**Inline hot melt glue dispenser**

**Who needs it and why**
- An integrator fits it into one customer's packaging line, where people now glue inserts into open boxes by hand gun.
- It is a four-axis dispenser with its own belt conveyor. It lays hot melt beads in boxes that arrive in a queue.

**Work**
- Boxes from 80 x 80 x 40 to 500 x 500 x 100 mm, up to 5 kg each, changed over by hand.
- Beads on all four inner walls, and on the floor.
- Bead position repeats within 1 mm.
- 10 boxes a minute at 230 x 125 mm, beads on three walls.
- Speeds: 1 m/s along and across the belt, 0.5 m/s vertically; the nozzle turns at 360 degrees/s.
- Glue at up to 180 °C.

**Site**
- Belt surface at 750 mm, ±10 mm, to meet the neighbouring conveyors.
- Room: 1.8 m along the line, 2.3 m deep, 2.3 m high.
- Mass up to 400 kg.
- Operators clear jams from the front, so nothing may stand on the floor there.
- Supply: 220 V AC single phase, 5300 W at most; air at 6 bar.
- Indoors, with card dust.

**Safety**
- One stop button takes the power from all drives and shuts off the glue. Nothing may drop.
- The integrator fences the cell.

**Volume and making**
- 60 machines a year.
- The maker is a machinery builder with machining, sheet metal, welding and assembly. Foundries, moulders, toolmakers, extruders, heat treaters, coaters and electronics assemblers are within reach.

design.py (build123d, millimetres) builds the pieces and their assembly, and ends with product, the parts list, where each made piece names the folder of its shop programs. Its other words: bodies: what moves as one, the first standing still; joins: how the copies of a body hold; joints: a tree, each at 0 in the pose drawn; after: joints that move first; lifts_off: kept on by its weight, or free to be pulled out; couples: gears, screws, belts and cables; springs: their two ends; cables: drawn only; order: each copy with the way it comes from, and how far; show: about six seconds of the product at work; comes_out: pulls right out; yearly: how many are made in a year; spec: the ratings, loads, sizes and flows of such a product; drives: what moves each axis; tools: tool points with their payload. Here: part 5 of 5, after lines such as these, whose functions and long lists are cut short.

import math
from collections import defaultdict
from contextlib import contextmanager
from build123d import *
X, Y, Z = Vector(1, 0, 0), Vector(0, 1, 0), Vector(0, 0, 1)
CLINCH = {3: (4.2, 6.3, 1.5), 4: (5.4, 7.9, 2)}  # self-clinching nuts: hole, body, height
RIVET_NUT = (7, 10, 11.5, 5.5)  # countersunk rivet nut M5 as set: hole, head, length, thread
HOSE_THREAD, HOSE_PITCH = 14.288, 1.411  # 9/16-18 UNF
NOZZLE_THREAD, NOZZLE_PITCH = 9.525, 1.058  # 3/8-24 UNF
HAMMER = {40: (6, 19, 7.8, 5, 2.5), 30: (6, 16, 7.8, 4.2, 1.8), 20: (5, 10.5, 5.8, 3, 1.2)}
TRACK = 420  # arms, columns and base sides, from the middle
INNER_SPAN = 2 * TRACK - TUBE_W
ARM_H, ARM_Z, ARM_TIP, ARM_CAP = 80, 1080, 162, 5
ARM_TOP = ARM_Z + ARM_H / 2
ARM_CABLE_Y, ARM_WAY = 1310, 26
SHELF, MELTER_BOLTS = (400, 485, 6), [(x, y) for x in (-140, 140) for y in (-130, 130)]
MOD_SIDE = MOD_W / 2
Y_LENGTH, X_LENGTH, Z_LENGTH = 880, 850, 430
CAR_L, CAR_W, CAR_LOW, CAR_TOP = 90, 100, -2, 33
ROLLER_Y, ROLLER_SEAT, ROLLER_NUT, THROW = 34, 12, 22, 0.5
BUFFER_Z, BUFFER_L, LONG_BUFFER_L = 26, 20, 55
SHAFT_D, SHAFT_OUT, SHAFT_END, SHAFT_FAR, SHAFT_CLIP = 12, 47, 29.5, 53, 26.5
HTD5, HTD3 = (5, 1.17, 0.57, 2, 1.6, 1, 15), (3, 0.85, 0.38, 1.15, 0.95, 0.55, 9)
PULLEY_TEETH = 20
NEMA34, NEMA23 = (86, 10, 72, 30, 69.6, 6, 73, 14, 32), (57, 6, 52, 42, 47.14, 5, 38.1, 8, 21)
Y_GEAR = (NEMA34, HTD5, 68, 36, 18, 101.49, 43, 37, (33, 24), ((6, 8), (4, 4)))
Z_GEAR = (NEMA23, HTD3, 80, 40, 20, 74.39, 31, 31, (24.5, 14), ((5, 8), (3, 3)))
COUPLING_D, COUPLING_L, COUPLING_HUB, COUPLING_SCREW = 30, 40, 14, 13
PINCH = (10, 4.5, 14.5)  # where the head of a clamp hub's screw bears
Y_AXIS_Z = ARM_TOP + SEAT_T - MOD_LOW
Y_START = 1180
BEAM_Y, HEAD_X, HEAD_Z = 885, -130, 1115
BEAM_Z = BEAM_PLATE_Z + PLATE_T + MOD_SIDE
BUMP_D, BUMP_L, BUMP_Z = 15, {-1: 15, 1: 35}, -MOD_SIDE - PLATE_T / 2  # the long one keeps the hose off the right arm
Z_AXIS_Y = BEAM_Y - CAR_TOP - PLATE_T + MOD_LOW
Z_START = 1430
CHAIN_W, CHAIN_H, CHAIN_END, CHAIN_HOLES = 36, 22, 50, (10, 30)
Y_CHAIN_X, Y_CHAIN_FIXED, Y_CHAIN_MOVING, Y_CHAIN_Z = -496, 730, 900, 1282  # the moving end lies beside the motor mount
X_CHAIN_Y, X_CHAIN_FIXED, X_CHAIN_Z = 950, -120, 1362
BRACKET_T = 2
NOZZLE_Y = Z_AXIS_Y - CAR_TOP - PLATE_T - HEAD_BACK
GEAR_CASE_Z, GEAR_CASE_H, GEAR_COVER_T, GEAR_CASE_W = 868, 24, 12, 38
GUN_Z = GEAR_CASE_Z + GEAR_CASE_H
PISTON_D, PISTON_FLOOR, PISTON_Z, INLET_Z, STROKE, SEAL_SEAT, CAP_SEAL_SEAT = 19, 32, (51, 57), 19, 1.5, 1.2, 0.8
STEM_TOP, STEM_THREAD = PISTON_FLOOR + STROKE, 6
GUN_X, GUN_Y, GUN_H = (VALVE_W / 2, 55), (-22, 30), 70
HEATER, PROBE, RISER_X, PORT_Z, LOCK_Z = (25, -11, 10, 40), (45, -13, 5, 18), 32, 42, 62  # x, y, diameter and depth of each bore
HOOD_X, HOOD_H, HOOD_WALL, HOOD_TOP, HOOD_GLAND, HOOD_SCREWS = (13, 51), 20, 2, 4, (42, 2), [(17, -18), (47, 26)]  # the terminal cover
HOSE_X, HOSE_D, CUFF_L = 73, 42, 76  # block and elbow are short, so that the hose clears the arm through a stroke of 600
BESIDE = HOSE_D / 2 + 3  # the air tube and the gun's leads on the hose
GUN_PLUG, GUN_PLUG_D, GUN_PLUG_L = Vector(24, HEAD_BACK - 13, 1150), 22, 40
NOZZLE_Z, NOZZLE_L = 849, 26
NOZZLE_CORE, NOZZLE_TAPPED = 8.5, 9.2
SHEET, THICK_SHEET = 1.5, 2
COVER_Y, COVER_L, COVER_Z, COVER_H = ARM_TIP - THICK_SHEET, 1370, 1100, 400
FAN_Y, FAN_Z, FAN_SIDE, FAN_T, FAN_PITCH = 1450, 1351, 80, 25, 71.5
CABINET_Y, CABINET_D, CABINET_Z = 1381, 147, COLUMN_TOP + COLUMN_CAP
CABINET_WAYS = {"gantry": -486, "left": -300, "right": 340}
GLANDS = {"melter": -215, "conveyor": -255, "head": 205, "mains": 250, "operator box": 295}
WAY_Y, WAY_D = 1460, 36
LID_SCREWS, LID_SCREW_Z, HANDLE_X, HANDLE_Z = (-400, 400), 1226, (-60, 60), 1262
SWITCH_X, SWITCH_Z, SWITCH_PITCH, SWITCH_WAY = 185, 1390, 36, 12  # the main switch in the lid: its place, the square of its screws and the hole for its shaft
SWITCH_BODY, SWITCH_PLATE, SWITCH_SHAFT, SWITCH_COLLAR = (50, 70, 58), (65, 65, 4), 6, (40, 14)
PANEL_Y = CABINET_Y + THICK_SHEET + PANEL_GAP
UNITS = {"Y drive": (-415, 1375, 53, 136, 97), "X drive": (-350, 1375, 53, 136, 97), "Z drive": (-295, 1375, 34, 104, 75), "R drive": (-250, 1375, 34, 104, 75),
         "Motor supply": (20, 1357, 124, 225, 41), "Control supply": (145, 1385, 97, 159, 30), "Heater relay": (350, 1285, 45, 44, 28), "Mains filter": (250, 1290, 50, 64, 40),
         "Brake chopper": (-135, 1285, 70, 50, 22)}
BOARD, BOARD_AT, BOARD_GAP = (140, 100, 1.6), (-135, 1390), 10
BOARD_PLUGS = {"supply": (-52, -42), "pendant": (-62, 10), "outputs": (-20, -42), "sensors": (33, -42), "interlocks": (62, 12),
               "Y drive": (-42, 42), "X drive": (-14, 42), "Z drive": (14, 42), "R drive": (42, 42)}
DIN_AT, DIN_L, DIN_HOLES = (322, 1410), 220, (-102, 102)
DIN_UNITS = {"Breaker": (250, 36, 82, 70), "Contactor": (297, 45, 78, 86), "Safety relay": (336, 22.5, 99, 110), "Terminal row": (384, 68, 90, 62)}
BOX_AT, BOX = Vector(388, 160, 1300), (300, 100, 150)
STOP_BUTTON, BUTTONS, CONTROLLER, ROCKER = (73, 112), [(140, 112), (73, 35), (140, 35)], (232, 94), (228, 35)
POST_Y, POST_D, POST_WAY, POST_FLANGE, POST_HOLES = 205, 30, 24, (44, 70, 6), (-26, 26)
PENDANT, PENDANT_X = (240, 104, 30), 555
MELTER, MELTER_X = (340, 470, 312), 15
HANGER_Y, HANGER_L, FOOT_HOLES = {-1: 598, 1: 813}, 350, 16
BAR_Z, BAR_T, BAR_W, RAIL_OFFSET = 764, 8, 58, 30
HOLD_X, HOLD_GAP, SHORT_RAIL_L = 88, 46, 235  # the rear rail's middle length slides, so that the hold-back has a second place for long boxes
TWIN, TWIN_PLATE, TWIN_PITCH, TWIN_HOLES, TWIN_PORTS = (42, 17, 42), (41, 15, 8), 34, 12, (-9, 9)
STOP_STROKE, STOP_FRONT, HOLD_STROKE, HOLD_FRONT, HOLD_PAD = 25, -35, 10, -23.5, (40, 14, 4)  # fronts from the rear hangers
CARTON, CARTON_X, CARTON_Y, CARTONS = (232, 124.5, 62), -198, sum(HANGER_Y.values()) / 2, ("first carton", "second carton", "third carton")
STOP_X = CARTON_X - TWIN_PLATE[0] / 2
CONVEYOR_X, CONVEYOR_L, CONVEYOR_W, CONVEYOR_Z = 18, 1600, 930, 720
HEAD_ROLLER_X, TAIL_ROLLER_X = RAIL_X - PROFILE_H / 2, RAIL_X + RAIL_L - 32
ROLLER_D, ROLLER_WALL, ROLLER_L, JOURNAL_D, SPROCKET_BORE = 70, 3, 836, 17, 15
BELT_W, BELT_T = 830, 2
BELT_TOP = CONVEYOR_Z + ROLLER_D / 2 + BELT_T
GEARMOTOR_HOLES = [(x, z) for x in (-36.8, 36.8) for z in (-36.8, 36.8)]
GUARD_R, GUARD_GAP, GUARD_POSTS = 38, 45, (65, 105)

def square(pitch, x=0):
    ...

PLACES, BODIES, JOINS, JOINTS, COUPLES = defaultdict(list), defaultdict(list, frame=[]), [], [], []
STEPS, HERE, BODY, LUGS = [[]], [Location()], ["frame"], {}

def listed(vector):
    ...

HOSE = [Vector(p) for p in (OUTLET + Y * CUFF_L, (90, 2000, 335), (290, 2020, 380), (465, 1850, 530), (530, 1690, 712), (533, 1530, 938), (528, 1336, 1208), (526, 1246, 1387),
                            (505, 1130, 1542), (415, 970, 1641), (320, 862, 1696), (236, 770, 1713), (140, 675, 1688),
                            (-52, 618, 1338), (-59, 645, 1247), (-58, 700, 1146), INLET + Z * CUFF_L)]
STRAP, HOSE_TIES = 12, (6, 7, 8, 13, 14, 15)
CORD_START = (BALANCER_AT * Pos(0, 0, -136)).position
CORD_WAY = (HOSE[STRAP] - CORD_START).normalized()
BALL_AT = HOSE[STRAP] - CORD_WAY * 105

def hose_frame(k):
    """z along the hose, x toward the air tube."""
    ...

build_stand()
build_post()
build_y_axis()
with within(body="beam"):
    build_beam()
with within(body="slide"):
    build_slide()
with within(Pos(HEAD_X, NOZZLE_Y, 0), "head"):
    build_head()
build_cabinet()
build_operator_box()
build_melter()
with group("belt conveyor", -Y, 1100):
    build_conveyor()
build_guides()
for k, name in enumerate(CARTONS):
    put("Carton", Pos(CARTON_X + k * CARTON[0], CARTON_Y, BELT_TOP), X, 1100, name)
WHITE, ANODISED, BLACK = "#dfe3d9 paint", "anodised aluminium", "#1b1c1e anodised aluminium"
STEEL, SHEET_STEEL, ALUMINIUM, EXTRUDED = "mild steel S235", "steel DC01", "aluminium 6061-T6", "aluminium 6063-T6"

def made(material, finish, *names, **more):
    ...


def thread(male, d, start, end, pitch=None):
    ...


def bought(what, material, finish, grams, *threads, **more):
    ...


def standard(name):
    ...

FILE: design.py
def rings(name, what, grams):
    return {f"{name} {ring} ring": bought(what, "bearing steel", "ground steel", grams * share) for ring, share in (("inner", 0.3), ("outer", 0.7))}


def pulley_entry(form, teeth, bore, screw, grams):
    what = f"timing pulley HTD {form[0]}M, {teeth} teeth, {form[6]} mm belt, bore {bore} with keyway"
    return bought(what, "aluminium", "aluminium", grams, thread(False, screw, X * (bore / 2), X * (teeth * form[0] / math.tau - form[2] - form[3])))


def belt_entry(what, grams):
    return bought("timing belt " + what, "rubber", "dark grey rubber", grams, flexible=True)


def hub_entry(what, d, screw, size, grams):
    return bought(what, "aluminium", "aluminium", grams, *[thread(False, size, (d / 5, 0, s * screw), (d / 2, 0, s * screw)) for s in (-1, 1)])


def twin_cylinder(name, stroke, grams):
    what, back = f"twin-rod air cylinder 10 x {stroke}, double-acting, 6 bar", -TWIN[2] - stroke
    return {f"{name} cylinder": bought(what, "aluminium", "aluminium", grams, *[thread(False, 5, (x, TWIN[1] / 2, back), (x, TWIN[1] / 2, back + 4.5)) for x in TWIN_PORTS]),
            f"{name} cylinder rod": bought(what, "stainless steel 304", "stainless steel", grams / 2)}


def panel_device(name, what, d, pitch, finish, grams, nut_h):
    return {name: bought(what, "PA6", finish, grams, thread(True, d, (0, 0, -14), (0, 0, 0), pitch)),
            name + " nut": bought(what, "PA6", "grey plastic", 4, thread(False, d, (0, 0, 0), (0, 0, nut_h), pitch))}


STEPPER_86 = "closed-loop stepper motor NEMA 34, 86 x 80, 4.5 N m, 6 A, with 1000 line encoder"
STEPPER_Z = "closed-loop stepper motor NEMA 23, 57 x 56, 1.2 N m, 4 A, with encoder and 24 V spring-applied brake 2 N m"
STEPPER_R = "closed-loop stepper motor NEMA 23, 57 x 56, 1.2 N m, 4 A, with 1000 line encoder"
MELTER_NAME, PENDANT_NAME = "hot melt unit 7 L, 230 V 3000 W, with piston pump, 0.2 mm filter, thermostats and thermal fuse", "teach pendant with LCD and keypad, 24 V, RS232"
GEARMOTOR, GUN_CONNECTOR = "induction gear motor 90 frame, 230 V 120 W, 15:1", "connector, plug and surface-mounted socket, 4 poles and earth, 250 V 10 A"
SOLENOID, CONTROLLER_NAME = "3/2 solenoid air valve 24 V 3 W, 8 bar", "PID temperature controller 1/16 DIN, 230 V 5 W, Pt100 input, SSR output"
STOP_NAME, SELECTOR_NAME = "low mushroom emergency stop switch, 22 mm, latching, 2 NC, 24 V 3 A", "selector switch 22 mm, 2 positions"
ROCKER_NAME, FOOT_NAME = "red snap-in rocker switch KCD4, 2-pole, 230 V 16 A", "machine levelling foot M16 x 280, base 120, rubber pad, 1500 kg"
SWITCH_NAME = "rotary main switch-disconnector, 2-pole, 230 V 32 A, front mounting, lockable handle, shrouded terminals"
SHAFT_COUPLING, MOTOR_COUPLING = "jaw coupling 30 x 40, clamp hubs, bores 12 and 12, 7.4 N m", "jaw coupling 30 x 40, bores 12 and 14 with keyways, 7.4 N m"

PIECES = {
    **made(STEEL, WHITE, "Base side", "Base tie", "Base cap", "Melter shelf", "Anchor lug", "Left column", "Right column", "Column cap", "Column pad", "Front gusset", "Rear gusset",
           "Cross tie", "Left arm", "Right arm", "Arm cap", "Arm flange", "Arm rib", "Module seat", "Post", "Post foot", "Post top"),
    **made(SHEET_STEEL, WHITE, "Left cover", "Right cover", "Cabinet", "Operator box", "Operator box back", "Guard plate", "Guard band"),
    **made(SHEET_STEEL, "black paint", "Chain tray", "X chain bracket", "Y chain bracket"),
    **made("galvanised steel DX51D", "zinc steel", "Mounting plate"),
    **made(EXTRUDED, ANODISED, "Y profile", "X profile", "Z profile", "Mast", "Boom", "Mast brace", "Guide rail", "Short rail", "Entry rail", "Side rail", "Leg", "Leg brace", "Bed member", "Beam angle"),
    **made(ALUMINIUM, BLACK, "Carriage", "Drive housing", "Idler housing", "Motor mount", "Toe clamp"),
    **made(ALUMINIUM, "#a3202c anodised aluminium", "Y belt case", "Y belt cover", "Z belt case", "Z belt cover"),
    **made(ALUMINIUM, ANODISED, "Belt clamp", "Idler pulley", "Side plate", "Beam plate", "Adapter plate", "Head plate", "Motor shelf", "Carrier support", "Support spacer",
           "Cross clamp", "Hanger foot", "Front guide bar", "Rear guide bar", "Foot plate", "End plate", "Bearing block", "Motor plate"),
    **made(ALUMINIUM, "#77786f anodised aluminium", "Gun block", "Terminal cover", "Valve body", "Valve cap", "Gear case", "Gear cover", "Shaft sleeve"),
    **made("aluminium 5052-H32", "aluminium", "Slider bed"),
    **made("aluminium 5052-H32", WHITE, "Cabinet lid"),
    **made("steel C45", "steel", "Drive shaft", "Through shaft", "Cross shaft", "Idler axle", "Tail axle", "Spur gear"),
    **made("stainless steel 303", "stainless steel", "R shaft"),
    **made("stainless steel 303", "stainless steel", "Spool", threads=[thread(False, 3, Z * STEM_TOP, Z * (STEM_TOP + STEM_THREAD + 1))]),
    **made("stainless steel 420", "ground steel", "Poppet", threads=[thread(True, 3, Z * (STEM_TOP + 1.3), Z * (STEM_TOP + STEM_THREAD))]),
    **made("stainless steel 420", "ground steel", "Valve seat"),
    **made("alloy steel 42CrMo4", "blackened steel", "Nozzle spindle", threads=[thread(True, NOZZLE_THREAD, (0, 0, NOZZLE_Z - GEAR_CASE_Z - 7.5), (0, 0, NOZZLE_Z - GEAR_CASE_Z - 2), NOZZLE_PITCH)]),
    **made("brass C360", "nickel", "Nozzle", threads=[thread(False, NOZZLE_THREAD, (0, 0, 0), (0, 0, -NOZZLE_TAPPED), NOZZLE_PITCH)]),
    **made("stainless steel 304", "stainless steel", "Valve spring"),
    **made(STEEL, "zinc steel", "Roller tube", "Plain journal", "Drive journal", "Bearing cup", "Carrier rod", "Hanger rod"),
    **made("acetal (POM)", "#f09a2e plastic", "Wiper"),
    **made("PPS-GF40", "brown plastic", "Insulator"),
    **made("FR4", "green", "Motion board"),
    **{name: standard(name) for name in PLACES if " screw M" in name},
    "Countersunk screw M6x35": {"bought": "ISO10642 M6x35", "material": "stainless steel A2", "finish": "stainless steel"},  # they pass little of the gun's heat on
    **{f"Clinch nut M{d}": {"bought": f"CLINCH M{d}", "finish": "zinc steel"} for d in CLINCH},
    **{f"Lock nut M{d}": {"bought": f"ISO10511 M{d}", "finish": "zinc steel"} for d in (4, 6)},
    "Rivet nut M5": bought("blind rivet nut M5, countersunk head, sheet 1.5 to 4", "mild steel", "zinc steel", 1.8, thread(False, 5, Z * (RIVET_NUT[3] - RIVET_NUT[2]), Z * -RIVET_NUT[2])),
    **{f"Hammer nut {s}": bought(f"quarter-turn slot nut M{d} for {s} series profile", "mild steel", "zinc steel", round(length * width * thick / 170, 1), thread(False, d, (0, 0, 1.4), (0, 0, -thick)))
       for s, (d, length, width, thick, bevel) in HAMMER.items()},
    **{f"Circlip {d}": bought(f"shaft circlip DIN 471 {d} x {t}", "spring steel", "blackened steel", d * t ** 3 / 22, flexible=True) for d, t in ((8, 0.8), (10, 1), (12, 1), (17, 1))},
    **{f"{axis} guide rod": bought(f"hardened and ground linear shaft 8 h6 x {length}", "hardened shaft steel", "chrome", round(0.395 * length)) for axis, length in zip("YXZ", (Y_LENGTH, X_LENGTH, Z_LENGTH))},
    **rings("Drive bearing", "flanged ball bearing F6901-2RS, 12 x 24 x 6", 12),
    **rings("Idler bearing", "flanged ball bearing F6800-2RS, 10 x 19 x 5", 6),
    **rings("Spindle bearing", "ball bearing 688-ZZ, 8 x 16 x 5, clearance C4, stainless, grease for 250 C", 4),
    **rings("Roller bearing", "ball bearing 6003-2RS, 17 x 35 x 10", 39),
    "Nut M16": {"bought": "ISO4032 M16", "finish": "zinc steel"},
    **{f"Nut M{d}": {"bought": f"ISO4032 M{d}", "finish": "zinc steel"} for d in (4, 5, 6)},
    "Clinch stud": {"bought": "STUD M5x12", "finish": WHITE},
    "Thin nut M12": {"bought": "ISO4035 M12", "finish": "zinc steel"},
    "Earth stud": {"bought": "ISO7380 M4x10", "finish": "zinc steel"},
    "Lock washer": bought("toothed lock washer DIN 6797 A 4.3", "spring steel", "zinc steel", 0.15),
    "Earth lug": bought("crimp ring lug M4 for 2.5 mm2", "copper", "tin", 0.9),
    "Dowel 4x12": {"bought": "ISO2338 4x12"},
    "Clinch standoff": {"bought": "STANDOFF M5x14", "finish": "zinc steel"},
    "Riser plug": bought("screw plug M8 x 8 with FKM seal", "stainless steel 304", "stainless steel", 6, thread(True, 8, (0, 0, 0), (0, 0, -8))),
    "Eye bolt": bought("ring screw M6 x 8, eye 20", "mild steel", "zinc steel", 38, thread(True, 6, (0, 0, 0), (0, 0, -8))),
    "Ball stop": bought("rubber ball stop 18 for a 2 mm cord", "rubber", "black rubber", 4),
    "Mains plug": bought("industrial mains plug IEC 60309, 230 V 32 A, 2 poles and earth", "PA6", "blue plastic", 230),
    **{f"Key {b}x{length}": bought(f"parallel key DIN 6885 A {b} x {b} x {length}", "steel C45", "steel", round(b * b * length / 135, 1)) for b, length in ((4, 12), (4, 16), (5, 20))},
    "Board standoff": bought("hexagon standoff M3 x 10, male and female", "brass", "brass", 2, thread(True, 3, (0, 0, 0), (0, 0, -5)), thread(False, 3, (0, 0, BOARD_GAP), (0, 0, 2))),
    "Guard standoff": bought("hexagon standoff M5 x 45, male and female", "mild steel", "zinc steel", 18, thread(True, 5, (0, 0, 0), (0, 0, -6)), thread(False, 5, (0, 0, GUARD_GAP), (0, 0, GUARD_GAP - 12))),
    "Stand foot": bought(FOOT_NAME, "mild steel", "chrome", 1300, thread(True, 16, (0, 0, 52), (0, 0, 335))),
    "Stand foot pad": bought(FOOT_NAME, "rubber", "#d9552b rubber", 120),
    "Conveyor foot": bought("levelling foot M12 x 57, base 60, 500 kg", "mild steel", "#a9aa9f plastic", 130, thread(True, 12, (0, 0, 18), (0, 0, 75))),
    "Corner bracket": bought("die-cast corner bracket for profile 40", "aluminium", "aluminium", 52),
    "Brace bracket": bought("135 degree bracket for profile 30", "aluminium", "aluminium", 24),
    "Track roller": bought("U-groove track roller 24 x 11 for 8 mm shaft, with M6 stud, sealed ball bearing", "bearing steel", "ground steel", 34, thread(True, 6, (0, 0, 0), (0, 0, 10))),
    "Eccentric roller": bought("U-groove track roller 24 x 11 for 8 mm shaft, with eccentric M6 stud, sealed ball bearing", "bearing steel", "ground steel", 36, thread(True, 6, (THROW, 0, 8), (THROW, 0, 19))),
    "Buffer": bought("polyurethane buffer 24 x 10 x 20, M4 stud", "TPU", "#2f8fe0 plastic", 7, thread(True, 4, (0, 0, 0), (0, 0, -8))),
    "Long buffer": bought("polyurethane buffer 24 x 10 x 55, M4 stud", "TPU", "#2f8fe0 plastic", 17, thread(True, 4, (0, 0, 0), (0, 0, -8))),
    **{name: bought(f"polyurethane buffer {BUMP_D} x {BUMP_L[s]}, 95 Shore A, M4 stud", "TPU", "#2f8fe0 plastic", 1 + BUMP_L[s] / 5, thread(True, 4, (0, 0, 0), (0, 0, -6))) for s, name in ((-1, "Bump stop"), (1, "Long bump stop"))},
    "Limit sensor": bought("inductive proximity sensor, block type, 5 mm, 24 V NPN, normally closed", "ABS", "#c82846 plastic", 30),
    "Home sensor": bought("inductive proximity sensor, block type, 5 mm, 24 V NPN", "ABS", "#c82846 plastic", 30),
    "Photocell": bought("diffuse photoelectric sensor 24 V NPN, 100 mm", "ABS", "black plastic", 25),
    "Drive pulley": pulley_entry(HTD5, PULLEY_TEETH, SHAFT_D, 5, 32),
    "Y driven pulley": pulley_entry(HTD5, Y_GEAR[3], SHAFT_D, Y_GEAR[9][0][0], 115),
    "Y motor pulley": pulley_entry(HTD5, Y_GEAR[4], NEMA34[7], Y_GEAR[9][1][0], 21),
    "Z driven pulley": pulley_entry(HTD3, Z_GEAR[3], SHAFT_D, Z_GEAR[9][0][0], 31),
    "Z motor pulley": pulley_entry(HTD3, Z_GEAR[4], NEMA23[7], Z_GEAR[9][1][0], 7),
    "Y belt": belt_entry("HTD 5M, 15 wide, steel cords, open, 1960 long", 115),
    "X belt": belt_entry("HTD 5M, 15 wide, steel cords, open, 1900 long", 112),
    "Z belt": belt_entry("HTD 5M, 15 wide, steel cords, open, 1060 long", 62),
    "Y motor belt": belt_entry("HTD 5M, 15 wide, endless, 340 long", 18),
    "Z motor belt": belt_entry("HTD 3M, 9 wide, endless, 240 long", 6),
    "Motor 86 flange": bought(STEPPER_86, "aluminium", "black paint", 200),
    "Motor 86 stator": bought(STEPPER_86, "steel", "#b4b8ba paint", 2070),
    "Motor 86 encoder": bought(STEPPER_86, "ABS", "black plastic", 200),
    "Motor 86 rotor": bought(STEPPER_86, "steel", "steel", 85),
    "Z motor": bought(STEPPER_Z, "steel", "black paint", 700),
    "Z motor brake": bought(STEPPER_Z, "steel", "black paint", 450),
    "Z motor rotor": bought(STEPPER_Z, "steel", "steel", 24),
    "R motor": bought(STEPPER_R, "steel", "black paint", 700),
    "R motor encoder": bought(STEPPER_R, "ABS", "black plastic", 70),
    "R motor rotor": bought(STEPPER_R, "steel", "steel", 24),
    "Shaft coupling hubs": bought(SHAFT_COUPLING, "aluminium", "aluminium", 56, *[thread(False, 4, (PINCH[0], -0.6, s * PINCH[2]), (PINCH[0], -10, s * PINCH[2])) for s in (-1, 1)]),
    "Shaft coupling spider": bought(SHAFT_COUPLING, "TPU", "red plastic", 5),
    "Motor coupling hubs": hub_entry(MOTOR_COUPLING, COUPLING_D, COUPLING_SCREW, 5, 50),
    "Motor coupling spider": bought(MOTOR_COUPLING, "TPU", "red plastic", 5),
    "R coupling": hub_entry("disc coupling 20 x 25, bores 8 and 8, 1.5 N m", 20, 6, 4, 16),
    "Cable chain end": bought("end bracket of a cable chain 15 x 30", "PA6", "black plastic", 15),
    "Spindle seal": bought("spring-energised PTFE rotary seal 6 x 9 x 2.5, 100 bar, 250 C", "PTFE", "dark grey plastic", 0.2, flexible=True),
    "Stem seal": bought("ORING 3.3x1", "rubber FKM", "brown rubber", 0.03),
    "Piston seal": bought("ORING 16.5x1.5", "rubber FKM", "brown rubber", 0.2),
    "Cap seal": bought("ORING 20x1", "rubber FKM", "brown rubber", 0.1),
    "Outlet seal": bought("ORING 11x1.5", "rubber FKM", "brown rubber", 0.13),
    "Port seal": bought("ORING 11.9x2", "rubber FKM", "brown rubber", 0.25),
    "Inlet seal": bought("ORING 4.5x1.5", "rubber FKM", "brown rubber", 0.1),
    "Air fitting": bought("push-in fitting M5 for 6 mm tube, all metal, 200 C", "brass", "nickel", 7, thread(True, 5, (0, 0, 0), (0, 0, -4))),

    "Cartridge heater": bought("cartridge heater 10 x 40, 230 V 180 W, with thermal fuse", "stainless steel 304", "stainless steel", 18),
    "Gun gland": bought("metal cable gland M12 x 1.5 with FKM insert, 200 C", "brass", "nickel", 16, thread(True, 12, (0, 0, 0), (0, 0, -8), 1.5)),
    **{name: bought(GUN_CONNECTOR, "PA6", "black plastic", 16) for name in ("Gun plug", "Gun socket")},
    "Pt100 probe": bought("Pt100 temperature sensor 5 x 26", "stainless steel 304", "stainless steel", 5),
    "Hose elbow": bought("elbow fitting 9/16-18 UNF, male and male, settable, for an O-ring port", "stainless steel 304", "stainless steel", 75, thread(True, HOSE_THREAD, (0, 0, -3), (0, 0, -11), HOSE_PITCH),
                         thread(True, HOSE_THREAD, (9, 0, HOSE_X - GUN_X[1]), (23, 0, HOSE_X - GUN_X[1]), HOSE_PITCH)),
    "Hose cuff": bought("end of heated glue hose DN6, 230 V 300 W, swivel nut 9/16-18 UNF", "PA6", "black plastic", 220, thread(False, HOSE_THREAD, (0, 0, 0), (0, 0, 11), HOSE_PITCH)),
    "Split ring": bought("split ring 16, of 1.5 mm wire", "spring steel", "nickel", 1),
    "Solenoid valve": bought(SOLENOID, "aluminium", "aluminium", 60),
    "Solenoid coil": bought(SOLENOID, "PA6", "#a59a1e plastic", 55),
    "Filter regulator": bought("air filter regulator G1/4, 10 bar, with gauge and bracket", "aluminium", "aluminium", 420),
    "Air valve": bought("5/2 solenoid air valve G1/8, 24 V 3 W", "aluminium", "dark grey paint", 200),
    **twin_cylinder("Stop", STOP_STROKE, 100),
    **twin_cylinder("Hold-back", HOLD_STROKE, 80),
    "Hold-back pad": bought("self-adhesive sponge rubber 40 x 14 x 4", "foam rubber", "black rubber", 0.4),
    "Spring balancer": bought("spring balancer 1.5 to 3 kg, 1.5 m", "ABS", "#e0a526 plastic", 600),
    "Melter": bought(MELTER_NAME, "mild steel", "#c9cdc8 paint", 31000, thread(True, HOSE_THREAD, (0, MELTER[1] / 2 + 10, 100), (0, MELTER[1] / 2 + 24, 100), HOSE_PITCH),
                     *[thread(False, 6, (x, y, 0), (x, y, 14)) for x, y in MELTER_BOLTS]),
    "Melter top": bought(MELTER_NAME, "PC", "#4a5fb0 plastic", 1500),
    "Pump hood": bought(MELTER_NAME, "PC", "black plastic", 6500),
    "Tank lid": bought(MELTER_NAME, "aluminium", "light grey paint", 1000),
    "Cabinet grommet": bought("rubber grommet for a 36 mm hole", "rubber", "black rubber", 5),
    "Arm grommet": bought("rubber grommet for a 26 mm hole", "rubber", "black rubber", 3),
    "Cable gland": bought("cable gland M20 x 1.5", "PA6", "black plastic", 10, thread(True, 20, (0, 0, 0), (0, 0, -9), 1.5)),
    "Gland nut": bought("lock nut M20 x 1.5", "PA6", "black plastic", 2, thread(False, 20, (0, 0, 0), (0, 0, 5), 1.5)),
    "Stepper drive 86": bought("closed-loop stepper drive, 24 to 80 V DC, 8 A peak", "aluminium", "black paint", 580),
    "Stepper drive 57": bought("closed-loop stepper drive, 24 to 70 V DC, 5.6 A peak, with a switch for a 24 V brake", "aluminium", "black paint", 280),
    "Motor supply": bought("enclosed power supply 48 V 600 W, 12.5 A", "aluminium", "aluminium", 950),
    "Control supply": bought("enclosed power supply 24 V 150 W, 6.5 A", "aluminium", "aluminium", 480),
    "Heater relay": bought("solid state relay 230 V 10 A", "PA6", "black plastic", 110),
    "Mains filter": bought("mains filter 250 V 30 A", "mild steel", "zinc steel", 250),
    "Brake chopper": bought("regeneration clamp for a 48 V DC rail, cuts in at 52 V, with 10 ohm 50 W resistor", "aluminium", "aluminium", 140),
    "Lid handle": bought("bow handle, 120 between its M5 inserts", "PA6", "black plastic", 45, *[thread(False, 5, (x, 0, 0), (x, 0, 12)) for x in HANDLE_X]),
    "Post liner": bought("flexible conduit 21 x 190, with snap-in end bush for a 24 mm hole", "PA6", "black plastic", 17),
    "DIN rail": bought("DIN rail 35 x 7.5 x 220", "mild steel", "zinc steel", 75),
    "Main switch": bought(SWITCH_NAME, "PA6", "grey plastic", 150, *[thread(False, 4, (x, y, -THICK_SHEET), (x, y, -THICK_SHEET - 10)) for x, y in square(SWITCH_PITCH)]),
    "Main switch plate": bought(SWITCH_NAME, "PA6", "yellow plastic", 25),
    "Main switch handle": bought(SWITCH_NAME, "PA6", "#c41e24 plastic", 12),
    "Breaker": bought("residual-current circuit breaker with overload trip, 2-pole, 230 V 25 A, 30 mA", "PA6", "light grey plastic", 220),
    "Contactor": bought("contactor 3-pole 18 A, coil 24 V", "PA6", "grey plastic", 350),
    "Safety relay": bought("two-channel safety relay 24 V with reset", "PA6", "yellow plastic", 190),
    "Terminal row": bought("row of DIN rail terminals: fuse terminals 16 A, 6 A, 2 A and 2 A, earth terminals, and three decks for signals", "PA6", "grey plastic", 220),
    "Fan": bought("axial fan 80 x 80 x 25, 24 V 2.4 W, with M4 inserts", "PBT-GF30", "black plastic", 80, *[thread(False, 4, (x, y, 0), (x, y, FAN_T)) for x, y in square(FAN_PITCH)]),
    "Lid hinge": bought("torque hinge 100 x 44, 5 N m, for M4", "mild steel", WHITE, 150),
    **panel_device("Stop button", STOP_NAME, 22, 1.5, "black plastic", 42, 5),
    "Stop button head": bought(STOP_NAME, "PA6", "#c41e24 plastic", 9),
    **panel_device("Selector", SELECTOR_NAME, 22, 1.5, "chrome", 35, 5),
    "Selector knob": bought(SELECTOR_NAME, "PA6", "black plastic", 4),
    **panel_device("Push button", "stainless push button switch, 19 mm barrel, 1 NO, 24 V 3 A", 19, 1, "stainless steel", 25, 3),
    "Temperature controller": bought(CONTROLLER_NAME, "ABS", "dark grey plastic", 115),
    "Controller display": bought(CONTROLLER_NAME, "acrylic", "#6e2a2e plastic", 1),
    "Controller clamp": bought(CONTROLLER_NAME, "ABS", "grey plastic", 6),
    "Rocker switch": bought(ROCKER_NAME, "PA6", "black plastic", 11),
    "Rocker": bought(ROCKER_NAME, "PC", "red plastic", 4),
    "Pendant shell": bought(PENDANT_NAME, "ABS", "#b9572c plastic", 300),
    "Pendant face": bought(PENDANT_NAME, "ABS", "dark grey plastic", 200),
    "Conveyor belt": bought("PVC conveyor belt on fabric, 830 x 2, endless, 3250 long", "rubber", "#2a7048 plastic", 6400, flexible=True),
    "Gearmotor": bought(GEARMOTOR, "aluminium", "#1b2742 paint", 4680, *[thread(False, 6, (x, y, 0), (x, y, -16)) for x, y in GEARMOTOR_HOLES]),
    "Gearmotor shaft": bought(GEARMOTOR, "steel", "steel", 120),
    **{name: bought("sprocket 06B-1, 15 teeth, bore 15, keyway 5", "steel C45", "blackened steel", 160, thread(False, 5, (9.8, 0, 12), (17, 0, 12))) for name in ("Roller sprocket", "Motor sprocket")},
    "Roller chain": bought("endless roller chain 06B-1 of 50 links, with connecting link", "steel", "blackened steel", 195),
    "Speed controller": bought("motor speed controller 230 V 200 W, in a steel case", "mild steel", "#7c837c paint", 2200),
    "Carton": bought("open carton 232 x 124.5 x 62", "card", "#f0e6da card", 45, prop=True),
}

# Each slide runs from buffer to buffer
REACH = CAR_L / 2
Y_RANGE = [Y_START - Y_LENGTH + BUFFER_L + REACH - BEAM_Y, Y_START - LONG_BUFFER_L - REACH - BEAM_Y]
X_RANGE = [s * (TRACK - CAR_W / 2 - BUMP_L[s] - REACH) - HEAD_X for s in (-1, 1)]
Z_RANGE = [Z_START - Z_LENGTH + BUFFER_L + REACH - HEAD_Z, Z_START - BUFFER_L - REACH - HEAD_Z]
CLEARED = CARTON[0] + 58  # the first carton's way until it is past the stop
TURN = math.degrees(1 / (ROLLER_D / 2 + BELT_T))  # of the conveyor's roller, for a millimetre of belt
TIP = [HEAD_X, NOZZLE_Y, NOZZLE_Z - NOZZLE_L]


def port(name, point, outward):
    """Where a lead meets a copy: body, place and the way out, from the piece's own coordinates."""
    piece, _, number = name.rpartition("-")
    place = PLACES[piece][int(number) - 1]
    at = (place * Location(Vector(point))).position
    return next(body for body in BODIES if name in BODIES[body]), at, (place * Location(Vector(point) + outward)).position - at


def unit_port(name, side, across=0, deep=0.6):
    """A terminal on the top (1) or bottom (-1) of a unit on the mounting plate."""
    x, z, w, h, d = UNITS[name] if name in UNITS else (DIN_UNITS[name][0], DIN_AT[1], *DIN_UNITS[name][1:])
    return "frame", Vector(x + across, PANEL_Y + THICK_SHEET + deep * d, z + side * h / 2), Z * side


def board_port(name):
    return port("Motion board-1", (*BOARD_PLUGS[name], BOARD[2]), Z)


def switch_port(side):
    """The main switch's supply terminals on top (1), or its load terminals below (-1)."""
    return port("Main switch-1", (0, side * SWITCH_BODY[1] / 2, -SWITCH_BODY[2] / 2), Y * side)


def lug_port(name):
    return port(LUGS[name], (16, 0, 2.2), X)


def cable(d, finish, first, *way):
    """From one port to another. Between them: points, (point, direction) pairs, and the name of the body that carries those that follow."""
    body, stations = first[0], [list(first)]
    for item in way[:-1]:
        if isinstance(item, str):
            body = item
        else:
            stations.append([body, *map(Vector, item)] if len(tuple(item)) == 2 else [body, Vector(item), None])
    stations.append([*way[-1][:2], -way[-1][2]])
    for before, here, after in zip(stations, stations[1:], stations[2:]):
        here[2] = here[2] or (here[1] - before[1]).normalized() + (after[1] - here[1]).normalized()
    return {"d": d, "finish": finish, "through": [[body, listed(at), listed(toward.normalized())] for body, at, toward in stations]}


def along_hose(start, end, offset=0, turn=0):
    way = []
    for k in range(start, end):
        place = hose_frame(k) * Rot(0, 0, turn)
        way += ["head" if k > STRAP else "frame", ((place * Pos(offset, 0, 0)).position, place.z_axis.direction)]
    return way


def to_gun(u, v, turn):
    """From the cabinet down the right column to the hose, and under its ties to the gun's socket."""
    return [*gland("head", u, v), ((290 + u, 1492 + v, 1125), Vector(1, 0.3, -0.6)), ((378 + u, 1490 + v, 960), -Z), ((378 + u, 1490 + v, 420), -Z), ((290 + u, 1700 + v, 270), Vector(-0.5, 1, 0)),
            ((165 + u, 1930 + v, 300), Vector(-0.2, 1, 0.3)), *along_hose(2, STRAP + 2, BESIDE - 0.5, turn), ((HEAD_X + 44 + u, NOZZLE_Y - 20 + v, 1260), Vector(-0.4, 1, -0.8)), port("Gun socket-1", (u / 2, v / 2, GUN_PLUG_L), Z)]


def in_gun(u, v, *way):
    """From the gun's plug through its gland to a terminal under the cover."""
    plug, x, y = port("Gun plug-1", (u, v, -GUN_PLUG_L), -Z), HEAD_X + HOOD_GLAND[0] + u, NOZZLE_Y + HOOD_GLAND[1] + v
    return [plug, (CORDSET + Vector(u, v, 0), Vector(0.3, -0.45, -1)), ((x, y, GUN_Z + GUN_H + HOOD_H + 22), -Z), ((x, y, GUN_Z + GUN_H + HOOD_H - 7), -Z), *way]


def ring(body, d, finish, middle, r, axis, up=Z):
    """A cable tie, or a coil of spare length."""
    up = Vector(axis).cross(up).cross(axis).normalized()
    side = Vector(axis).normalized().cross(up)
    return {"d": d, "finish": finish, "through": [[body, listed(Vector(middle) + arm * r), listed(way)] for arm, way in ((up, side), (side, -up), (-up, -side), (-side, up), (up, side))]}


def hose_tie(k):
    """A loop round the hose and the air tube."""
    place, r = hose_frame(k), HOSE_D / 2 + 1.5
    loop = [((-r, 0), -Y), ((0, -r), X), ((BESIDE + 4.5, 0), Y), ((0, r), -X), ((-r, 0), -Y)]
    return {"d": 3, "finish": "white plastic", "through": [["head" if k > STRAP else "frame", listed((place * Pos(*at)).position), listed((Location(place.position).inverse() * place * Pos(way)).position)] for at, way in loop]}


def y_chain(across, up=0, ends=CHAIN_END):
    """710 long: along the left cover's sill, round the bend and back to the beam."""
    x, low, high = Y_CHAIN_X + across, COVER_Z + THICK_SHEET + CHAIN_H / 2 + up, Y_CHAIN_Z + CHAIN_H / 2 - up
    return ["frame", ((x, Y_CHAIN_FIXED - ends, low), -Y), ((x, 545, low + 1), -Y), ((x, 455 + up, 1200), Z), "beam", ((x, 575, high - 8), Vector(0, 1, 0.15)), ((x, Y_CHAIN_MOVING - ends, high), Y)]


def x_chain(across, up=0, ends=CHAIN_END):
    """660 long, so that its bend stays inside the right cover at the end of the stroke."""
    y, low, high = X_CHAIN_Y + across, BEAM_Z - MOD_SIDE + BRACKET_T + CHAIN_H / 2 + up, X_CHAIN_Z + CHAIN_H / 2 - up
    return ["beam", ((X_CHAIN_FIXED + ends, y, low), X), ((130, y, low), X), ((205 - up, y, 1285), Z), "slide", ((90, y, high - 6), Vector(-1, 0, 0.1)), ((HEAD_X - 20 + ends, y, high), -X)]


def chain(run):
    """The links between a cable chain's two ends."""
    stations = [(run[0], *run[1]), *run[2:-1], (run[-3], *run[-1])]
    return cable(CHAIN_H, "black plastic", (stations[0][0], Vector(stations[0][1]), stations[0][2]), *stations[1:-1], (stations[-1][0], Vector(stations[-1][1]), -stations[-1][2]))


def through(name, u, v, sense=-1):
    """Down (or up) through a grommet in the cabinet's floor."""
    return (CABINET_WAYS[name] + u, WAY_Y + v, CABINET_Z), Z * sense


def gland(name, u=0, v=0):
    """Down through a gland, which grips the lead."""
    return [((GLANDS[name] + u, WAY_Y + v, CABINET_Z + z), -Z) for z in (12, -28)]


def to_beam(u, v, across, up):
    """From the cabinet through the Y chain."""
    x, z = Y_CHAIN_X + across, COVER_Z + THICK_SHEET + CHAIN_H / 2 + up
    return [through("gantry", u, v), ((x - 2, 1340, z + 4), -Y), ((x, Y_CHAIN_FIXED, z), -Y), *y_chain(across, up), ((x, Y_CHAIN_MOVING, Y_CHAIN_Z + CHAIN_H / 2 - up), Y)]


def to_slide(u, v, across, up):
    """On through the X chain."""
    y, z = X_CHAIN_Y - across, BEAM_Z - MOD_SIDE + BRACKET_T + CHAIN_H / 2 + up
    return [*to_beam(u, v, across, up), ((-456, 940 - across, 1288 - up), Vector(1, 0.1, -0.25)), ((-340, y, z + 14), Vector(1, 0, -0.15)), ((X_CHAIN_FIXED, y, z), X), *x_chain(-across, up),
            ((HEAD_X - 22, y, X_CHAIN_Z + CHAIN_H / 2 - up), -X)]


def to_head(u, v, across, up):
    """On in a loop down the left of the Z slide."""
    return [*to_slide(u, v, across, up), ((-196, 900 - across, 1385 - up), -Y), ((-190 - up, 770, 1418 + across / 2), Vector(0, -1, -0.2)), "head", ((-196 - up, 668 + across / 2, 1245), -Z)]


def to_post(u, v):
    """Into the right arm, and along it."""
    x, y = TRACK + u, ARM_CABLE_Y + v
    return [((x - 49, y + 31, 1178), Vector(1, -1, 0.1)), ((x, y, ARM_TOP), -Z), ((x, y - 45, ARM_Z - v), -Y), ((x, POST_Y + 45, ARM_Z - 12 - v), -Y)]


LEAD, WIRE, AIR, EARTH = "black rubber", "grey plastic", "clear", "green and yellow plastic"
COIL_AT = (HOSE[STRAP + 1] + HOSE[STRAP + 2]) / 2 + Y * (BESIDE + 6)
CORDSET = Vector(HEAD_X + 40, NOZZLE_Y + 16, 1078)
BOX_LOOM = ("frame", Vector(TRACK + 3, POST_Y, BOX_AT.Z + 8), Z)
REGULATOR_OUT = port("Filter regulator-1", (36, -38, 24), X)

# Supply rails
#   220 V AC, 25 A: mains plug, Main switch, Breaker, Mains filter, Terminal row. From its fuse terminals: the melter with the hose's heater (3000 W, 16 A);
#     through the Contactor the Motor supply and the conveyor's Speed controller (6 A); the Control supply (2 A); and through the rocker switch
#     the temperature controller, and the Heater relay with the head's heater (180 W, 2 A).
#   48 V DC, 12.5 A: Motor supply to the four stepper drives. Y and X: 8 A peak for 6 A motors; Z and R: 5.6 A peak for 4 A motors.
#     The Brake chopper on this rail burns what the axes give back as they slow, 10 J a stop.
#     Each motor's lead carries both phases (4 x 1 mm2) and its encoder; Z's also the brake's 24 V, which comes from the Safety relay and which its drive switches.
#   24 V DC, 6.5 A: Control supply to the Safety relay, the fans and the Motion board, which makes its own 5 V.
# Motion board: step, direction and enable to the four drives, and their ready contacts back; inputs from the four home sensors, the X limit,
#   the start, pause and mode switches, the Safety relay, and the ready contacts of melter and temperature controller, without which R doesn't turn;
#   outputs to the glue solenoid, the stop's air valve and the conveyor's run input; a serial line to the pendant.
# Operator box: one loom from the Terminal row carries its switches, the controller's mains, the Pt100 and the Heater relay's control.
# Stop circuit: both contacts of the stop button feed the Safety relay. It drops the Contactor, which takes the power from all drives and
#   the conveyor, opens the melter's pump enable, and cuts the 24 V of the board's outputs and the Z brake: the spring shuts the glue valve and the brake falls in.
#   The board sees that 24 V go, and clears its outputs and the drives' enable. Reset only brings the power back: the start button then homes the axes before a new cycle.
# Earth: from the Terminal row to studs of their own on the mounting plate, cabinet, lid, both covers, stand, operator box and gun block, and in the leads of melter and conveyor.
# Air, 6 bar: regulator to the melter's pump, to the valve of stop and hold-back, and along the hose to the glue solenoid.
# The air tube from that solenoid to the hot valve is PTFE, and so is the insulation of the leads from the gun's plug to its heater, probe and earth stud.
CABLES = [
    cable(HOSE_D, "#1f4a8c rubber", port("Hose cuff-2", (0, 0, CUFF_L), Z), *along_hose(1, len(HOSE) - 1), port("Hose cuff-1", (0, 0, CUFF_L), Z)),
    cable(2, "stainless steel", ("frame", CORD_START, CORD_WAY), (BALL_AT, CORD_WAY), ("frame", HOSE[STRAP] - CORD_WAY * (HOSE_D / 2 + 6), -CORD_WAY)),
    cable(HOSE_D + 15, "black fabric", *[("frame", (hose_frame(STRAP) * Pos(0, 0, 20 * s)).position, hose_frame(STRAP).z_axis.direction * -s) for s in (-1, 1)]),
    *map(hose_tie, HOSE_TIES),
    *[chain(run(across)) for run in (y_chain, x_chain) for across in (-7, 0, 7)],
    # Mains
    cable(11, LEAD, port("Mains plug-1", (0, 0, 0), -Z), ((300, 1600, 40), Vector(1, -1, 0.6)), ((365, 1525, 300), Z), ((365, 1520, 1000), Z), ((300, 1492, 1120), Vector(-1, -0.5, 1)),
          *[(at, Z) for at, way in gland("mains")[::-1]], ((165, 1484, 1316), Vector(-1, 0.25, 0.3)), ((65, 1502, 1410), Z), ((125, 1502, 1474), X), switch_port(1)),  # both leads of the switch have slack for the lid
    cable(6, WIRE, switch_port(-1), ((205, 1512, 1280), Vector(0.7, 0, -1)), ((275, 1510, 1248), X), ((315, 1484, 1290), Vector(-0.2, -0.5, 1)), ((272, 1452, 1332), Vector(-1, -0.4, 0.6)), unit_port("Breaker", -1, 0, 0.66)),
    cable(6, WIRE, unit_port("Breaker", 1), ((230, 1450, 1474), -X), ((210, 1448, 1450), -Z), ((210, 1435, 1370), -Z), unit_port("Mains filter", 1, -16)),
    cable(6, WIRE, unit_port("Mains filter", 1, 16), ((295, 1424, 1346), X), ((340, 1424, 1338), X), unit_port("Terminal row", -1, -22, 0.45)),
    cable(4, EARTH, unit_port("Terminal row", -1, 28, 0.4), lug_port("panel")),
    cable(3, EARTH, unit_port("Terminal row", -1, 24, 0.55), ((396, 1436, 1270), -Z), ((378, 1450, 1222), Y), lug_port("cabinet")),
    cable(3, EARTH, unit_port("Terminal row", -1, 32, 0.55), ((440, 1460, 1250), Vector(0.5, 0.3, -1)), ((468, 1482, 1226), X), lug_port("right cover")),
    cable(3, EARTH, unit_port("Terminal row", -1, 16, 0.3), ((360, 1470, 1250), Vector(-0.6, 0.6, -0.5)), ((250, 1512, 1224), -X), ((-440, 1512, 1224), -X), ((-494, 1496, 1224), -X), lug_port("left cover")),
    cable(3, EARTH, unit_port("Terminal row", 1, 28, 0.5), ((395, 1450, 1482), Vector(-1, 1, 0)), ((345, 1505, 1450), Vector(0, 0.3, -1)), ((410, 1518, 1395), Vector(1, 0, -0.6)), lug_port("lid")),
    cable(3, EARTH, unit_port("Terminal row", -1, 20, 0.66), ((375, 1456, 1275), Vector(-1, 0.2, -1)), through("right", 0, 8), ((350, 1400, 1178), -Y), ((378, 1362, 1186), X), lug_port("stand")),
    cable(5, WIRE, unit_port("Terminal row", 1, -22), ((332, 1440, 1478), -X), unit_port("Contactor", 1, 8)),
    cable(5, WIRE, unit_port("Terminal row", 1, -10, 0.45), ((335, 1422, 1488), -X), ((190, 1418, 1488), -X), unit_port("Control supply", 1, 20)),
    cable(5, WIRE, unit_port("Contactor", -1, -12), ((240, 1485, 1300), Vector(-1, 0, -0.6)), ((100, 1445, 1224), -X), unit_port("Motor supply", -1, 45)),
    cable(5, WIRE, unit_port("Terminal row", -1, -30, 0.25), unit_port("Heater relay", 1, -4)),
    cable(4, WIRE, unit_port("Terminal row", -1, -12, 0.25), unit_port("Heater relay", 1, 14)),
    cable(5, WIRE, unit_port("Terminal row", 1, 4, 0.66), ((364, 1450, 1484), -X), unit_port("Safety relay", 1, 5, 0.5)),
    cable(4, WIRE, board_port("sensors"), ((80, 1470, 1300), X), ((330, 1470, 1322), X), unit_port("Terminal row", -1, -12, 0.66)),
    cable(4, WIRE, board_port("interlocks"), ((80, 1478, 1345), X), ((330, 1476, 1330), X), unit_port("Terminal row", -1, -5, 0.66)),
    cable(4, WIRE, board_port("outputs"), ((60, 1480, 1308), X), ((290, 1490, 1328), X), unit_port("Safety relay", -1, 4, 0.66)),
    cable(9, LEAD, unit_port("Terminal row", -1, 20), ((330, 1490, 1300), -X), ((-140, 1485, 1280), -X), *gland("melter"), ((-255, 1505, 1100), Vector(-0.5, 0.4, -1)), ((-290, 1510, 900), -Z),
          ((-250, 1520, 480), Vector(0.3, 0, -1)), port("Melter-1", (-MELTER[0] / 2, 0, 100), -X)),
    cable(6, LEAD, port("Melter-1", (40, MELTER[1] / 2, 70), Y), port("Hose cuff-2", (0, HOSE_D / 2 + 2, CUFF_L - 20), -Z)),
    *[cable(4, LEAD, first, *way, through("left", u, 10), ((-290 + u, 1515, 1100), Vector(0, 0.2, -1)), ((-300 + u, 1520, 900), -Z), ((-262 + u, 1540, 500), Vector(0.3, 0, -1)), port("Melter-1", (-MELTER[0] / 2, 40 + u, 100), -X))
      for u, first, *way in ((-4, board_port("interlocks"), ((-120, 1492, 1340), Vector(-1, 0, -0.6))), (4, unit_port("Safety relay", -1, -2, 0.55), ((270, 1510, 1310), -X), ((-220, 1500, 1296), -X)))],
    cable(7, LEAD, unit_port("Contactor", -1, 12), ((240, 1505, 1285), -X), ((-190, 1500, 1280), -X), *gland("conveyor"), ((-310, 1500, 1110), Vector(-0.7, 0.3, -1)), ((-365, 1490, 900), -Z),
          ((-370, 1330, 560), Vector(0, -1, -1)), ((-360, 1040, 330), -Y), port("Speed controller-1", (118, 55, -120), Y)),
    cable(4, LEAD, board_port("outputs"), ((-235, 1480, 1284), Vector(-1, 0, -0.4)), through("left", -6, 6), ((-335, 1500, 1120), Vector(-0.3, 0.2, -1)), ((-372, 1490, 900), -Z),
          ((-377, 1330, 560), Vector(0, -1, -1)), ((-375, 1040, 330), -Y), port("Speed controller-1", (100, 55, -120), Y)),
    cable(7, LEAD, port("Speed controller-1", (0, 20, -120), -X), ((-640, 800, 370), -X), ((-790, 800, 470), Z), port("Gearmotor-1", (-70, 0, -132), -X)),
    # 48 V and 24 V
    *[cable(5, WIRE, unit_port("Motor supply", -1, -50 + 8 * k), ((-80, 1432 + 6 * k, 1226), -X), ((-190, 1428, 1238 + 7 * k), -X), unit_port(name, -1, 8, 0.3)) for k, name in enumerate(("Y drive", "X drive", "Z drive", "R drive"))],
    cable(5, WIRE, unit_port("Motor supply", -1, -58, 0.3), ((-66, 1412, 1230), -X), unit_port("Brake chopper", -1, 24)),
    cable(3, WIRE, unit_port("Safety relay", 1, -5, 0.66), ((280, 1482, 1482), -X), ((-230, 1478, 1480), -X), unit_port("Z drive", 1, 8, 0.85)),
    cable(4, WIRE, unit_port("Control supply", -1, -30), ((80, 1462, 1285), -X), ((-50, 1462, 1310), Vector(-1, 0, 0.5)), board_port("supply")),
    cable(4, WIRE, unit_port("Control supply", -1, 30), ((215, 1475, 1290), X), ((305, 1478, 1320), Vector(1, 0, 0.5)), unit_port("Safety relay", -1, -5)),
    cable(3, WIRE, unit_port("Safety relay", 1), ((315, 1463, 1476), -X), unit_port("Contactor", 1, -8, 0.66)),
    cable(4, WIRE, unit_port("Control supply", 1, -10), ((190, 1470, 1490), X), ((400, 1470, 1488), X), port("Fan-2", (28, -28, FAN_T), Z)),
    cable(4, WIRE, unit_port("Control supply", 1, -30), ((60, 1470, 1490), -X), ((-440, 1470, 1488), -X), port("Fan-1", (28, 28, FAN_T), Z)),
    # Step and direction
    *[cable(5, WIRE, board_port(name), ((-200, 1452 - 6 * k, 1462 + 2 * k), Vector(-1, 0, 0.3)), unit_port(name, 1)) for k, name in enumerate(("R drive", "Z drive", "X drive", "Y drive"))],
    # Motors and sensors of the gantry
    cable(8, LEAD, unit_port("Y drive", -1, -12), through("left", -7, -6), ((-330, 1330, 1135), -Y), ((-345, 1240, 1180), Vector(0, -1, 0.6)), port("Motor 86 encoder-1", (0, -46, -97), -Y)),
    cable(4, WIRE, board_port("sensors"), ((-230, 1470, 1275), Vector(-1, 0, -0.6)), through("left", 3, -9), ((-350, 1330, 1128), -Y), ((-372, 1200, 1132), -Y), port("Home sensor-1", (-15, 0, 8), -X)),
    cable(8, LEAD, unit_port("X drive", -1, -12), ((-430, 1462, 1262), -X), *to_beam(7, 6, -9, 4), ((-502, 970, 1345), Vector(0.1, 0.2, 1)), ((-470, 975, 1408), Vector(1, -0.2, 0.5)), port("Motor 86 encoder-2", (0, -46, -97), -Y)),
    cable(4, WIRE, board_port("sensors"), ((-300, 1510, 1262), -X), ((-440, 1490, 1255), -X), *to_beam(-9, 5, 6, 4), ((-440, 935, 1292), X), port("Home sensor-2", (-15, 0, 8), -X)),
    cable(4, WIRE, board_port("interlocks"), ((-300, 1500, 1268), -X), ((-440, 1478, 1261), -X), *to_beam(-4, -5, 11, 0), ((-440, 940, 1288), X), ((-320, 920, 1260), X), ((230, 917, 1260), X), port("Limit sensor-1", (-15, 0, 8), -X)),
    cable(7, LEAD, unit_port("Z drive", -1, -8), ((-420, 1445, 1250), -X), *to_slide(7, -6, 0, 0), ((-215, 948, 1390), Vector(-1, 0, 0.7)), ((-248, 920, 1440), Vector(0, -1, 0.6)), port("Z motor brake-1", (0, 0, -104), -Z)),
    cable(4, WIRE, board_port("sensors"), ((-300, 1515, 1256), -X), ((-440, 1496, 1249), -X), *to_slide(-10, -3, -12, -6), ((-180, 900, 1392), -Y), ((-130, 862, 1402), X), ((-92, 840, 1412), -Y), port("Home sensor-3", (-15, 0, 8), -X)),
    cable(7, LEAD, unit_port("R drive", -1, -8), ((-420, 1452, 1240), -X), *to_head(-2, -9, -8, -2), ((-175, 690, 1165), Vector(0.6, 0.6, -0.6)), port("R motor encoder-1", (0, 0, -84), -Z)),
    cable(4, WIRE, board_port("sensors"), ((-300, 1520, 1250), -X), ((-440, 1502, 1243), -X), *to_head(-2, 10, 5.5, 0), ((-196, 725, 1050), -Z), port("Home sensor-4", (-15, 0, 8), -X)),
    cable(4, LEAD, board_port("outputs"), ((-300, 1505, 1245), -X), ((-440, 1484, 1237), -X), *to_head(-1, 1, -5, -6), ((-160, 672, 1150), Vector(1, 0, -0.7)), ((-110, 700, 1100), Vector(0.2, 0.5, -1)), port("Solenoid coil-1", (0, 66, 30), Y)),
    *[ring("head", 2, "white plastic", at, 11, Z, X) for at in ((-195, 666, 1245), (-196, 672, 1205))],
    # The gun's heater, probe and earth: along the hose to a socket, and from the gun's plug in a braided sleeve through its gland
    cable(5, WIRE, unit_port("Heater relay", -1, 10), ((325, 1440, 1232), Vector(-1, 0.8, 0.1)), ((245, 1490, 1262), -X), *to_gun(-2.5, -2, -15)),
    cable(4, WIRE, unit_port("Terminal row", -1, 0, 0.66), ((320, 1496, 1280), -X), ((245, 1490, 1272), -X), *to_gun(2.8, -1.5, -27)),
    cable(3, EARTH, unit_port("Terminal row", -1, 8, 0.66), ((320, 1502, 1274), -X), ((245, 1496, 1267), -X), *to_gun(0, 3, -36)),
    cable(6.4, "stainless steel", port("Gun plug-1", (0, 0, -GUN_PLUG_L), -Z), (CORDSET, Vector(0.3, -0.45, -1)), port("Gun gland-1", (0, 0, 22), Z)),
    *[cable(1.6, WIRE, *in_gun(u, v, port("Cartridge heater-1", (0, 2 * s, HEATER[3]), Z))) for s, u, v in ((1, -1.8, -0.1), (-1, -0.7, -1.7))],
    cable(2, WIRE, *in_gun(1.4, -1, port("Pt100 probe-1", (0, 0, 26), Z))),
    cable(2, EARTH, *in_gun(0, 1.4, ((HEAD_X + 24, NOZZLE_Y + 8, GUN_Z + GUN_H + 8), Vector(-1, 0.5, -0.3)), lug_port("gun"))),
    # Operator box and pendant
    cable(11, LEAD, unit_port("Terminal row", -1, 10, 0.5), ((345, 1455, 1292), Vector(-1, 0.3, -0.5)), *gland("operator box"), ((318, 1412, 1136), Vector(0.5, -1, 0)), *to_post(3, 0),
          ((TRACK + 3, POST_Y, ARM_TOP - 8), Z), (*BOX_LOOM[:2], -Z)),
    cable(3, EARTH, unit_port("Terminal row", -1, 28, 0.66), ((385, 1462, 1280), Vector(-1, 0.3, -1)), through("right", -6, -4), *to_post(-2, 7), ((TRACK - 6, POST_Y, ARM_TOP - 8), Z),
          ((TRACK - 6, POST_Y, BOX_AT.Z + 4), Z), ((450, 218, 1318), X), ((590, 218, 1312), X), lug_port("operator box")),
    cable(4, WIRE, BOX_LOOM, ((440, 235, 1380), Vector(0.2, 0.3, 1)), port("Stop button-1", (0, 0, -46), -Z)),
    cable(4, WIRE, BOX_LOOM, ((435, 215, 1345), Vector(0.5, 0, 1)), port("Selector-1", (0, 0, -34), -Z)),
    *[cable(4, WIRE, BOX_LOOM, ((BOX_AT.X + x - 18, 222, BOX_AT.Z + z + 3), X), port(f"Push button-{k + 1}", (0, 0, -32), -Z)) for k, (x, z) in enumerate(BUTTONS)],
    cable(5, WIRE, BOX_LOOM, ((480, 235, 1365), Vector(1, 0, 0.3)), port("Temperature controller-1", (-22.2, 0, -70), -X)),
    cable(4, WIRE, BOX_LOOM, ((470, 235, 1322), X), ((580, 225, 1325), X), port("Rocker switch-1", (0, 0, -17), -Z)),
    cable(7, "#e8833a rubber", board_port("pendant"), ((40, 1475, 1330), X), ((290, 1462, 1262), Vector(1, 0, -0.5)), through("right", 6, -5), *to_post(-6, 0), ((INNER_SPAN / 2, POST_Y, ARM_Z), -X), ((362, 190, 1045), -Z),
          ((430, 175, 950), Vector(1, 0, -1)), ((554, 189, 878), X), ((661, 176, 948), Vector(0.6, 0, 1)), ((725, 181, 1256), Vector(0.05, 0, 1)), ((732, 208, 1410), Z), port("Pendant shell-1", (PENDANT[0] / 2 + 24, 0, 8), X)),
    cable(4, LEAD, board_port("outputs"), ((-235, 1462, 1262), Vector(-1, 0, -0.6)), through("left", 10, -2), ((-350, 1520, 1120), Vector(-1, 0.4, -0.8)), ((-450, 1545, 1030), Vector(-0.5, 0, -1)), port("Air valve-1", (52, -14, 17), -Y)),
    cable(4, LEAD, board_port("sensors"), ((-238, 1478, 1268), Vector(-1, 0, -0.6)), through("left", 0, 0), ((-335, 1350, 1130), Vector(0, -1, -0.6)), ((-350, 1250, 950), Vector(0, -0.5, -1)), ((-330, 960, 815), Vector(0.5, -1, 0)), ((-200, 870, 805), Vector(0.5, -1, -0.3)), port("Photocell-1", (-15, 0, 8), -X)),
    *[cable(6, AIR, port("Air valve-1", (0, 32 * s, 12), Y * s), ((-490 - 4 * s, 1415, 965 - 62 * s), -Y), ((-470, 1200, 830 + 4 * s), -Y), *way, port(f"Air fitting-{k}", (0, 0, 18), Z))
      for s, k, *way in ((-1, 2, ((-330, 975, 795), Vector(1, -0.7, 0))), (1, 3, ((-320, 990, 800), Vector(1, -0.7, 0))),
                         (1, 4, ((-320, 1000, 800), Vector(1, -0.7, 0)), ((10, 925, 782), X)), (-1, 5, ((-320, 1010, 795), Vector(1, -0.7, 0)), ((20, 935, 782), X)))],
    ring("frame", 6, "#1f3f8c plastic", (-350, 1335, 950), 42, Y),  # spare length of the leads, coiled and tied
    ring("frame", 4, LEAD, (-345, 1328, 900), 55, Y),
    # Air
    cable(8, "#3f7fd0 plastic", ("frame", Vector(-470, 1900, 4), -Y), ((-480, 1640, 200), Z), port("Filter regulator-1", (-36, -38, 24), -X)),
    cable(6, AIR, REGULATOR_OUT, ((-480, 1385, 600), Z), ((-490, 1420, 860), Z), port("Air valve-1", (-26, 0, 12), -X)),
    cable(6, AIR, REGULATOR_OUT, ((-440, 1345, 660), X), ((-250, 1360, 560), Vector(1, 0, -0.8)), port("Melter-1", (-MELTER[0] / 2, -160, 270), -X)),
    cable(6, AIR, REGULATOR_OUT, ((-440, 1340, 680), X), ((-365, 1330, 560), -Z), ((-280, 1280, 240), X), ((220, 1280, 240), X), ((330, 1500, 240), Y), ((330, 1830, 290), Y),
          ((385, 1910, 420), Vector(0.5, 0, 1)), *along_hose(3, len(HOSE) - 1, BESIDE), ((-52, 760, 1062), Vector(0, 0.2, -1)), port("Solenoid valve-1", (22, 12, 10), X)),
    ring("head", 6, AIR, COIL_AT, 48, Y),  # its spare length, coiled and tied
    cable(6, AIR, port("Solenoid valve-1", (0, 12, 32), Z), ((-92, 690, 1012), -Y), ((-111, 670, 1008), -X), ((-130, 692, 1004), Y), port("Air fitting-1", (0, 0, 18), Z)),
]

product = {
    "name": "Inline four-axis hot melt dispenser",
    "yearly": 60,
    "pieces": PIECES,
    "bodies": dict(BODIES),
    "joins": JOINS,
    "joints": [
        {"name": "Y", "type": "slide", "on": "frame", "moves": "beam", "at": [-TRACK, BEAM_Y, Y_AXIS_Z], "axis": [0, 1, 0], "range": Y_RANGE},
        {"name": "X", "type": "slide", "on": "beam", "moves": "slide", "at": [HEAD_X, BEAM_Y, BEAM_Z], "axis": [1, 0, 0], "range": X_RANGE},
        {"name": "Z", "type": "slide", "on": "slide", "moves": "head", "at": [HEAD_X, Z_AXIS_Y, HEAD_Z], "axis": [0, 0, 1], "range": Z_RANGE},
        {"name": "R", "type": "hinge", "on": "head", "moves": "nozzle", "at": [HEAD_X, NOZZLE_Y, GEAR_CASE_Z], "axis": [0, 0, 1], "range": [-180, 180]},
        {"name": "valve", "type": "slide", "on": "head", "moves": "spool", "at": [HEAD_X, NOZZLE_Y, GUN_Z + INLET_Z], "axis": [0, 0, -1], "range": [0, STROKE]},
        {"name": "conveyor", "type": "hinge", "on": "frame", "moves": "conveyor", "at": [HEAD_ROLLER_X, CONVEYOR_W / 2, CONVEYOR_Z], "axis": [0, -1, 0]},
        {"name": "box stop", "type": "slide", "on": "frame", "moves": "box stop", "at": [STOP_X, HANGER_Y[1], BAR_Z + BAR_T + TWIN[1] / 2], "axis": [0, 1, 0], "range": [0, STOP_STROKE]},
        {"name": "hold back", "type": "slide", "on": "frame", "moves": "hold back", "at": [HOLD_X, HANGER_Y[1], BAR_Z + BAR_T + TWIN[1] / 2], "axis": [0, -1, 0], "range": [0, HOLD_STROKE]},
        *JOINTS,
        *[{"name": name, "type": "slide", "on": "frame", "moves": name, "at": [CARTON_X + k * CARTON[0], CARTON_Y, BELT_TOP], "axis": [-1, 0, 0], "range": [0, CARTON[0] + CLEARED * (k == 0)],
           "after": {"box stop": STOP_STROKE, **{ahead: CARTON[0] + CLEARED * (n == 0) for n, ahead in enumerate(CARTONS[:k])}}, "lifts_off": True, "comes_out": True} for k, name in enumerate(CARTONS)],
    ],
    "couples": [
        *COUPLES,
        {"follows": "R rotor", "drive": "R", "ratio": -1, "between": ["Spur gear-1", "Spur gear-2"]},
        {"follows": "gearmotor", "drive": "conveyor", "between": ["Motor sprocket-1", "Roller sprocket-1"], "belt": "Roller chain-1"},
        {"follows": "tail roller", "drive": "conveyor", "between": ["Roller tube-2", "Roller tube-1"], "belt": "Conveyor belt-1"},
    ],

    # Rated: the steppers' torque at working speed, through the reduction, on the 15.9 mm pulley radius; peak: their torque at rest, rounded down. Cylinders: at 6 bar
    "drives": [
        {"joint": "Y", "by": ["Motor 86 stator-1", "Motor 86 rotor-1"], "rated": 200, "peak": 500, "speed": 1000},
        {"joint": "X", "by": ["Motor 86 stator-2", "Motor 86 rotor-2"], "rated": 160, "peak": 270, "speed": 1000},
        {"joint": "Z", "by": ["Z motor-1", "Z motor rotor-1"], "rated": 100, "peak": 150, "speed": 500, "brake": True},
        {"joint": "R", "by": ["R motor-1", "R motor rotor-1"], "rated": 0.9, "peak": 1.2, "speed": 360},
        {"joint": "valve", "by": ["Valve body-1", "Spool-1"], "rated": 170, "peak": 170, "speed": 350},
        {"joint": "conveyor", "by": ["Gearmotor-1", "Gearmotor shaft-1"], "rated": 9, "peak": 14, "speed": 540},
        {"joint": "box stop", "by": ["Stop cylinder-1", "Stop cylinder rod-1"], "rated": 60, "peak": 90, "speed": 300},
        {"joint": "hold back", "by": ["Hold-back cylinder-1", "Hold-back cylinder rod-1"], "rated": 60, "peak": 90, "speed": 300},
    ],
    "springs": [{"copy": "Valve spring-1", "from": ["head", [HEAD_X, NOZZLE_Y, GUN_Z + PISTON_FLOOR]], "to": ["spool", [HEAD_X, NOZZLE_Y, GUN_Z + PISTON_Z[0]]]}],
    "tools": [{"on": "Nozzle-1", "at": TIP, "payload_kg": 2}],
    "cables": CABLES,
    "order": STEPS[0],
    "show": [{"move": move, "seconds": seconds} for seconds, move in (
        (0.35, {"X": -50, "Y": 25, "Z": -30}), (0.1, {"valve": STROKE}), (0.45, {"X": 145}), (0.3, {"R": -90}), (0.25, {"Y": -69}), (0.3, {"R": -180}), (0.45, {"X": -50}),
        (0.45, {"valve": 0, "Z": 160, "box stop": STOP_STROKE, "hold back": HOLD_STROKE}), (0.9, {"X": 330, "Y": -345, "R": 0, "conveyor": round(CLEARED * TURN), CARTONS[0]: CLEARED}),
        (0.15, {"box stop": 0, "hold back": 0}),
        (0.75, {"X": -50, "Y": 25, "Z": 40, "conveyor": round((CLEARED + CARTON[0]) * TURN), **{name: CARTON[0] + CLEARED * (k == 0) for k, name in enumerate(CARTONS)}}),
        (0.25, {"Z": -30}), (0.1, {"valve": STROKE}), (0.45, {"X": 145}), (0.2, {"valve": 0, "Z": 0}), (0.35, {"X": 0, "Y": 0}))],
    "spec": {
        "grams": 315000,
        "size": [CONVEYOR_L, None, None],
        "volts": 220,
        "watts": 5300,
        "hot": {"Cartridge heater-1": 180},
        # The melter's filter passes nothing over 0.2; the narrowest place is the 0.75 ring round the needle's waist
        "flows": [{"of": "hot melt glue", "bar": 40, "in": [HEAD_X + GUN_X[1] - 14, NOZZLE_Y, GUN_Z + PORT_Z], "out": [HEAD_X, NOZZLE_Y + 2, TIP[2] + 3.5], "open": {"valve": STROKE}, "shut": {"valve": 0}, "bore": 0.5}],
    },
}
